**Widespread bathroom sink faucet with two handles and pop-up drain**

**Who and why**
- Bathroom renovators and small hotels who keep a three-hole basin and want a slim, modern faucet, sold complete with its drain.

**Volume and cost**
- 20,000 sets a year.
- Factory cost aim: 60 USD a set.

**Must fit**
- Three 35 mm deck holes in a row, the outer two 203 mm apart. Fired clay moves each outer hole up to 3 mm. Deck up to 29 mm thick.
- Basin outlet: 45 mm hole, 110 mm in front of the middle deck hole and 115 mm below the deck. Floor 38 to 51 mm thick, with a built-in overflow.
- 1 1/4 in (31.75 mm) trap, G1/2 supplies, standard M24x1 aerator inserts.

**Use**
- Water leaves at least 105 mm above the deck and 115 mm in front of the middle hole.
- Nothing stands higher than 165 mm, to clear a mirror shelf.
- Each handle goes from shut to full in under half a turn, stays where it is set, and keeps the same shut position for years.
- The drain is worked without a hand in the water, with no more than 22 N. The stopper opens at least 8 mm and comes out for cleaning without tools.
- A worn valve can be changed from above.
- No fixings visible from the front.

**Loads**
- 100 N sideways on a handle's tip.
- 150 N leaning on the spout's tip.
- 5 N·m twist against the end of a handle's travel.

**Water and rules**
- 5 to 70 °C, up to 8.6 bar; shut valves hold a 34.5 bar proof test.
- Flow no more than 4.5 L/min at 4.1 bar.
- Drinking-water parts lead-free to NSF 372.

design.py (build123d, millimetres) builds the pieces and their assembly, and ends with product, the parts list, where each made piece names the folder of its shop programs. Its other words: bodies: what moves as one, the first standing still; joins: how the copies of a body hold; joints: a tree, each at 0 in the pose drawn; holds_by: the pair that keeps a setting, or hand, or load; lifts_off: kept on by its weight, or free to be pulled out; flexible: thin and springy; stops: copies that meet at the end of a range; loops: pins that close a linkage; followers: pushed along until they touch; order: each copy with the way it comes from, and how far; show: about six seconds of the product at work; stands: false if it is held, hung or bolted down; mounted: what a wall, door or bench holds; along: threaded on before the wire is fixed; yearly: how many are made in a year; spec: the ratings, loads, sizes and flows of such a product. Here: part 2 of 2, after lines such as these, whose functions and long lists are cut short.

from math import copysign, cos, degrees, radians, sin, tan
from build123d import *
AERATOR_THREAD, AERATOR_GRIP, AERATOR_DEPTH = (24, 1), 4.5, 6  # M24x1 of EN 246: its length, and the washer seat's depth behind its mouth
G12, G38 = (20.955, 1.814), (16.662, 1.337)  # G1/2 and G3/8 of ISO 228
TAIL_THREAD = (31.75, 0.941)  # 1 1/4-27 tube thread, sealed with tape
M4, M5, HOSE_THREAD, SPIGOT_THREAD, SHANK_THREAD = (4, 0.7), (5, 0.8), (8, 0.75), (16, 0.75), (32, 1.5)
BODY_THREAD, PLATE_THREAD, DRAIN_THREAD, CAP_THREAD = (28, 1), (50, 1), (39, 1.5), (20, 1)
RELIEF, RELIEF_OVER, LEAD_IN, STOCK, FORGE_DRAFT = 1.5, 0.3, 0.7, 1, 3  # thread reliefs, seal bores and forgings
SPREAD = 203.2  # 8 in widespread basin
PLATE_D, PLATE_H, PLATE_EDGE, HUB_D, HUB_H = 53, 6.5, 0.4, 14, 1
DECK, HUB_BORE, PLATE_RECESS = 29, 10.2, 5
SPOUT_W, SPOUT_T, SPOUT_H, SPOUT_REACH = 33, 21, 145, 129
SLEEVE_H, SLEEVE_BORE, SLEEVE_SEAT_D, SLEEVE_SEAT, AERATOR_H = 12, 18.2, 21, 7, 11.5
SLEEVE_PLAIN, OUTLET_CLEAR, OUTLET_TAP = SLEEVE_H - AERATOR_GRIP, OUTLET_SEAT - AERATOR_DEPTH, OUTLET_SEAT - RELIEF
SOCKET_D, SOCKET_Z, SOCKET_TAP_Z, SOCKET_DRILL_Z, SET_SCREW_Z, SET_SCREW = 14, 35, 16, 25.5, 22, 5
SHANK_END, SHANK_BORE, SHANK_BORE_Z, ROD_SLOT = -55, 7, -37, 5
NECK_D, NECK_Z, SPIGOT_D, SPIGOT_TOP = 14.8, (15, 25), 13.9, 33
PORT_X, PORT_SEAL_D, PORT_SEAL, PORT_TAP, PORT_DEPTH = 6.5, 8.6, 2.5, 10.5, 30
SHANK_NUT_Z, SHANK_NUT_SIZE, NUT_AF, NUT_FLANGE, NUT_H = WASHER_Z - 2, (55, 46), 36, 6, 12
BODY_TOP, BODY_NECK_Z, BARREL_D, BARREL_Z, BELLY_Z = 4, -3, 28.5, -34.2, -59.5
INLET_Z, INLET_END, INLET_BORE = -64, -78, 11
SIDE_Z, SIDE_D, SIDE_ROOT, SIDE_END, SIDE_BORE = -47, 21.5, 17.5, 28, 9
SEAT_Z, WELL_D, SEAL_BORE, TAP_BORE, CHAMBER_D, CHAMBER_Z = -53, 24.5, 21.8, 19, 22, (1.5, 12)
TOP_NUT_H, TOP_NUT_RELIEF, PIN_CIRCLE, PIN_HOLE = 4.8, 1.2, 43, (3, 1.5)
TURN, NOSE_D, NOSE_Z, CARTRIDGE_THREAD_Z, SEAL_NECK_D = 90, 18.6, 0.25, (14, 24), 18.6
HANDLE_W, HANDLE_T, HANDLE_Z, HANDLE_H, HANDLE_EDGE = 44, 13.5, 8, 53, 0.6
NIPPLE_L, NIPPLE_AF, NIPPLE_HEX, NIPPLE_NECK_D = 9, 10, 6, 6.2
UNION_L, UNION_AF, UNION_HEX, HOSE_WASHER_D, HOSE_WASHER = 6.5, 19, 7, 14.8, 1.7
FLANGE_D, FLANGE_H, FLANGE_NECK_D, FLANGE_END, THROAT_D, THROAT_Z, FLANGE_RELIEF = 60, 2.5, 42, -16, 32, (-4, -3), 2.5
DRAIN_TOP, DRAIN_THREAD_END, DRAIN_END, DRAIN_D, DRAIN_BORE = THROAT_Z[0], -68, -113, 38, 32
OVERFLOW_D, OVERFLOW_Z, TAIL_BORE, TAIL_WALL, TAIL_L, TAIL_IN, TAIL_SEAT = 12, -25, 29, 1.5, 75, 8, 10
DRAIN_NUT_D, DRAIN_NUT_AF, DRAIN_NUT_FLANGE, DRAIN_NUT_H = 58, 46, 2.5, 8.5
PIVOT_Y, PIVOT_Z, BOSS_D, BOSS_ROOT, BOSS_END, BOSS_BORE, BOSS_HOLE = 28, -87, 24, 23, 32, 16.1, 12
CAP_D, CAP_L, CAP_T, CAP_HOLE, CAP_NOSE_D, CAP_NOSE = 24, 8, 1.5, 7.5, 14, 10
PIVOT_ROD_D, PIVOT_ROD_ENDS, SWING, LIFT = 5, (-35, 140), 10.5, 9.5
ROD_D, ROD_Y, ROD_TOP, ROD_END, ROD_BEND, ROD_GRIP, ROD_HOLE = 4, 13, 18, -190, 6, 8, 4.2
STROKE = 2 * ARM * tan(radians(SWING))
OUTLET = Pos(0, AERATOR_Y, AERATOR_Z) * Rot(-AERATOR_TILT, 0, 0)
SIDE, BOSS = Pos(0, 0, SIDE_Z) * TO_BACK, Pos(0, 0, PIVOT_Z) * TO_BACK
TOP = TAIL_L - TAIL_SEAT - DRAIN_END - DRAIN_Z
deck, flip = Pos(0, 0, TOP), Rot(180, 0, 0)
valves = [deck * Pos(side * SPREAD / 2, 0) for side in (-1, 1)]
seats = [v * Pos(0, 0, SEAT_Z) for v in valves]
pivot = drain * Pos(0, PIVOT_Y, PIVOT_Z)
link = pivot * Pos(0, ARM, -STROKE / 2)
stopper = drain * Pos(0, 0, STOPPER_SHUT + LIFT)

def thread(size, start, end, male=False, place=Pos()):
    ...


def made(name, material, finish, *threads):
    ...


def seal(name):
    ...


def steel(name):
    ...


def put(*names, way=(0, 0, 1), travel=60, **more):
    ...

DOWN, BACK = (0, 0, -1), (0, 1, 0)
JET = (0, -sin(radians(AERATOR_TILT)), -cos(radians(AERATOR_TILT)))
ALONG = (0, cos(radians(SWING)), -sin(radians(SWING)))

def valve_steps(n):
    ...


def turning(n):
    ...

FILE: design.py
BAR_BRASS, TAP_BRASS, CAST_BRASS = "brass C360", "brass CW617N", "brass CC754S"
NICKEL, ACETAL, EPDM = "brushed nickel", "acetal (POM)", "rubber EPDM"  # brushing and hard coat after the nickel are left out
HOSE = "braided EPDM hose DN6, 470 long"  # liner and stainless braid as one tube
UNDER_STOPPER = ["Stopper seal-1", "Lock nut-1", "Stopper guide-1", "Lock nut-2", "Height screw-1"]
nozzle = list((deck * OUTLET).position)

product = {
    "name": "Widespread two-handle basin faucet with pop-up drain",
    "yearly": 20000,
    "pieces": {
        **made("Spout", CAST_BRASS, NICKEL, thread(SPIGOT_THREAD, PLATE_H, SOCKET_TAP_Z), thread(AERATOR_THREAD, OUTLET_CLEAR, OUTLET_TAP, place=OUTLET)),
        **made("Aerator sleeve", TAP_BRASS, NICKEL, thread(AERATOR_THREAD, SLEEVE_H, SLEEVE_PLAIN, True)),
        **made("Spout plate", TAP_BRASS, NICKEL),
        **made("Shank", TAP_BRASS, "brass", thread(SHANK_THREAD, SHANK_END, -4, True), thread(SPIGOT_THREAD, NECK_Z[0], PLATE_H - 2, True)),
        **made("Shank gasket", EPDM, "black rubber"),
        **made("Shank washer", "stainless steel 304", "stainless steel"),
        **made("Shank nut", TAP_BRASS, "brass", thread(SHANK_THREAD, 0, -NUT_H)),
        **made("Valve body", TAP_BRASS, "brass", thread(BODY_THREAD, BODY_TOP, BODY_NECK_Z + 1.5, True), thread(G12, INLET_END, INLET_Z - 3, True),
               thread(G12, SEAT_Z + CARTRIDGE_THREAD_Z[1], SEAT_Z + CHAMBER_Z[1]), thread(G38, SIDE_END, SIDE_ROOT + 2.2, True, SIDE)),
        **made("Valve gasket", EPDM, "black rubber"),
        **made("Valve washer", "stainless steel 304", "stainless steel"),
        **made("Top nut", BAR_BRASS, "brass", thread(BODY_THREAD, 0, BODY_TOP - TOP_NUT_RELIEF), thread(PLATE_THREAD, TOP_NUT_H, 0, True)),
        **made("Handle plate", TAP_BRASS, NICKEL, thread(PLATE_THREAD, 0, PLATE_RECESS - RELIEF)),
        **made("Cartridge housing", TAP_BRASS, "brass", thread(G12, CARTRIDGE_THREAD_Z[0], CARTRIDGE_THREAD_Z[1] + 1, True)),
        **made("Stem", TAP_BRASS, "brass"),
        **made("Foot seal", EPDM, "black rubber"),
        **made("Handle insert", ACETAL, "dark grey plastic"),
        **made("Handle", "zinc", NICKEL),
        **made("Pull rod", "stainless steel 304", NICKEL),
        **made("Strap", "brass C260", "brass"),
        **made("Drain flange", TAP_BRASS, NICKEL, thread(DRAIN_THREAD, FLANGE_END, DRAIN_TOP - FLANGE_RELIEF)),
        **made("Flange gasket", EPDM, "black rubber"),
        **made("Drain body", CAST_BRASS, "brass", thread(DRAIN_THREAD, DRAIN_TOP, DRAIN_THREAD_END, True), thread(TAIL_THREAD, DRAIN_END, DRAIN_END + TAIL_IN),
               thread(CAP_THREAD, BOSS_END, BOSS_ROOT + 1.5, True, BOSS)),
        **made("Drain gasket", EPDM, "black rubber"),
        **made("Drain washer", "stainless steel 304", "stainless steel"),
        **made("Drain nut", TAP_BRASS, "brass", thread(DRAIN_THREAD, 0, -DRAIN_NUT_H)),
        **made("Tailpiece", "brass C260", NICKEL, thread(TAIL_THREAD, TAIL_L, TAIL_L - TAIL_SEAT - RELIEF, True)),
        **made("Pivot rod", "stainless steel 304", "stainless steel"),
        **made("Pivot ball", ACETAL, "white plastic"),
        **made("Ball seat", "TPU", "white plastic"),
        **made("Cap nut", BAR_BRASS, "brass", thread(CAP_THREAD, CAP_T - CAP_L, -RELIEF)),
        **made("Stopper", BAR_BRASS, NICKEL),
        **made("Stopper guide", ACETAL, "white plastic"),
        **made("Stopper seal", EPDM, "black rubber"),

        "Aerator insert": {"bought": "aerator insert for M24x1, 4.5 L/min", "material": ACETAL, "finish": "grey plastic", "grams": 3},
        "Aerator washer": seal("aerator washer 21 x 16 x 3"), "Outlet gasket": seal("G3/4 flat gasket 24 x 17 x 2"),
        "Seat disc": {"bought": "alumina seat disc for a 1/2 in quarter-turn cartridge", "material": "ceramic", "finish": "white ceramic", "grams": 2},
        "Turning disc": {"bought": "alumina turning disc for a 1/2 in quarter-turn cartridge", "material": "ceramic", "finish": "white ceramic", "grams": 2},
        "Thrust washer": {"bought": "glass-filled PTFE thrust washer 9 x 11.5 x 0.5", "material": "PTFE", "finish": "white plastic"},
        "Base O-ring": seal("ORING 44x2"), "Spigot O-ring": seal("ORING 11x2"), "Deck O-ring": seal("ORING 40x3"),
        "Plate O-ring": seal("ORING 32x2.5"), "Cartridge O-ring": seal("ORING 18x2"), "Stem O-ring": seal("ORING 6.5x1.5"),
        "Hub O-ring": seal("ORING 10x1.5"), "Rod O-ring": seal("ORING 4x2"), "Spout O-ring": seal("ORING 17x1.5"),
        "Nipple O-ring": seal("ORING 6x1.5"), "Hose washer": seal("G3/8 hose washer 14.8 x 9 x 2"),
        "Set screw": steel("ISO4026 M4x5"), "Handle screw": steel("ISO7045 M4x8"), "Shank screw": steel("ISO7045 M5x20"), "Valve screw": steel("ISO7045 M5x40"),
        "Strap screw": steel("ISO7045 M4x8"), "Height screw": steel("ISO4017 M5x70"), "Lock nut": steel("ISO4032 M5"), "Stem clip": steel("DIN6799 8"),
        "Spring clip": {**steel("pop-up spring clip for a 5 mm rod"), "flexible": True},
        "Hose nipple": {"bought": f"M8x0.75 end of a {HOSE}", "material": "brass", "finish": "nickel", "threads": [thread(HOSE_THREAD, -NIPPLE_L, -PORT_SEAL, True)]},
        "Hose nut": {"bought": f"G3/8 end of a {HOSE}", "material": "brass", "finish": "nickel", "threads": [thread(G38, -UNION_L, 0)]},
        "Hot hose": {"bought": HOSE, "material": EPDM, "finish": "stainless steel"},
        "Cold hose": {"bought": HOSE, "material": EPDM, "finish": "stainless steel"},
    },
    "bodies": {
        "frame": [], "hot handle": turning(1), "cold handle": turning(2),
        "pull rod": ["Pull rod-1", "Strap-1", "Strap screw-1"],
        "lever": ["Pivot rod-1", "Pivot ball-1", "Spring clip-1"],
        "stopper": ["Stopper-1", *UNDER_STOPPER],
    },
    "joins": [
        *[[f"Handle insert-{n}", f"Handle-{n}", "snap"] for n in (1, 2)],
        *[[f"Foot seal-{n}", f"Cartridge housing-{n}", "press"] for n in (1, 2)],
        *[[hose, f"{end}-{n}", "crimp"] for n, hose in ((1, "Hot hose-1"), (2, "Cold hose-1")) for end in ("Hose nipple", "Hose nut")],
        ["Pivot ball-1", "Pivot rod-1", "overmould"], ["Spring clip-1", "Pivot rod-1", "clamp"],
    ],
    "joints": [
        {"name": "hot", "type": "hinge", "on": "frame", "moves": "hot handle", "at": list(seats[0].position), "axis": [0, 0, 1], "range": [0, TURN],
         "holds_by": ["Stem O-ring-1", "Cartridge housing-1"]},
        {"name": "cold", "type": "hinge", "on": "frame", "moves": "cold handle", "at": list(seats[1].position), "axis": [0, 0, -1], "range": [0, TURN],
         "holds_by": ["Stem O-ring-3", "Cartridge housing-2"]},
        {"name": "pull", "type": "slide", "on": "frame", "moves": "pull rod", "at": [0, ROD_Y, TOP], "axis": [0, 0, 1], "range": [0, STROKE],
         "holds_by": ["Ball seat-2", "Pivot ball-1"]},
        # A ball joint, which the strap keeps in one plane
        {"name": "lever", "type": "hinge", "on": "frame", "moves": "lever", "at": list(pivot.position), "axis": [1, 0, 0], "range": [0, 2 * SWING],
         "holds_by": ["Ball seat-2", "Pivot ball-1"]},
        # The stopper is also free to turn, and lifts right out for cleaning
        {"name": "stopper", "type": "slide", "on": "frame", "moves": "stopper", "at": list(stopper.position), "axis": [0, 0, 1], "range": [-LIFT, 0], "lifts_off": True},
    ],
    "stops": [
        *[{"joint": joint, "at": end, "between": [f"Stem-{n}", f"Cartridge housing-{n}"]} for n, joint in ((1, "hot"), (2, "cold")) for end in (0, TURN)],
        *[{"joint": "lever", "at": end, "between": ["Pivot rod-1", "Cap nut-1"]} for end in (0, 2 * SWING)],
    ],
    "loops": [{"between": ["lever", "pull rod"], "type": "slot", "at": list(link.position), "axis": [1, 0, 0], "along": list(ALONG)}],
    "followers": [{"joint": "stopper", "between": ["Height screw-1", "Pivot rod-1"], "toward": -1}],
    "order": [
        put("Spout plate-1"), put("Base O-ring-1", "Rod O-ring-1", way=DOWN),
        {"group": "shank", "steps": [put("Shank-1"), put("Spigot O-ring-1")]}, put("@shank", way=DOWN),
        put("Spout O-ring-1"), put("Spout-1"), put("Set screw-1", way=BACK), put("Outlet gasket-1", way=JET, travel=25),
        *[put(f"Aerator {name}-1", way=JET, travel=25) for name in ("washer", "insert", "sleeve")],
        *[put(f"Shank {name}-1", way=DOWN) for name in ("gasket", "washer", "nut")], put("Shank screw-1", "Shank screw-2", way=DOWN),
        *valve_steps(1), *valve_steps(2),
        {"group": "drain", "steps": [put("Drain body-1"), put("Drain nut-1"), put("Drain washer-1"), put("Drain gasket-1")]},
        put("Drain flange-1"), put("Flange gasket-1", way=DOWN), put("@drain", way=DOWN), put("Tailpiece-1", way=DOWN), put("Ball seat-1", way=BACK, travel=20),
        # The ball is moulded on its knurled rod, not slid on
        {"group": "lever", "steps": [put("Pivot rod-1"), *[put(name, way=ALONG, travel=160) for name in ("Pivot ball-1", "Ball seat-2", "Cap nut-1")]]},
        {"put": ["@lever"], "path": [[0, 6, 0], [40 * v for v in ALONG]]},
        {"group": "stopper", "steps": [put("Stopper-1"), *[put(name, way=DOWN, travel=80) for name in UNDER_STOPPER]]},
        put("@stopper", travel=105),
        {"group": "strap", "steps": [put("Strap-1"), put("Spring clip-1", way=(1, 0, 0))]}, put("@strap", way=ALONG, travel=30),
        put("Pull rod-1", travel=350), put("Strap screw-1", way=BACK, travel=20),
    ],
    "show": [{"move": {"pull": STROKE}, "seconds": 1}, {"move": {"hot": TURN}, "seconds": 1.2}, {"move": {"cold": TURN}, "seconds": 1.2},
             {"move": {"hot": 0, "cold": 0}, "seconds": 1.5}, {"move": {"pull": 0}, "seconds": 1}],
    "stands": False,
    "mounted": ["Spout plate-1", "Base O-ring-1", "Shank gasket-1", *[f"{name}-{n}" for name in ("Top nut", "Deck O-ring", "Valve gasket") for n in (1, 2)],
                "Drain gasket-1", "Flange gasket-1"],  # these two clamp the bowl's floor, the others the deck; the basin is left out
    "spec": {
        "celsius": [5, 70],
        "mates": [["Valve body-1", "G1/2"], ["Valve body-2", "G1/2"], ["Spout-1", "M24x1"]],
        "flows": [{"of": "water", "bar": 8.6, "in": list((valve * Pos(0, 0, INLET_END + 2)).position), "out": nozzle,
                   "open": {joint: TURN}, "shut": {joint: 0}, "bore": 3} for valve, joint in zip(valves, ("hot", "cold"))],
        "loads": [{"in": "Valve body-1", "bar": 34.5, "at": list((seats[0] * Pos(0, 0, -5)).position)}, {"joint": "pull", "newtons": 50},
                  *[{"joint": joint, "newton_metres": 5.1} for joint in ("hot", "cold")],  # three times the greatest working torque
                  {"on": "Handle-1", "newtons": 100, "way": [0, 1, 0], "at": [-SPREAD / 2, 0, TOP + HANDLE_Z + HANDLE_H]},
                  {"on": "Spout-1", "newtons": 155, "way": [0, 0, -1], "at": [0, -SPOUT_REACH, TOP + SPOUT_H]}],
        "work": [{"drive": "pull", "by": "finger", "out": "stopper", "travel": LIFT, "newtons": 5}],
    },
}
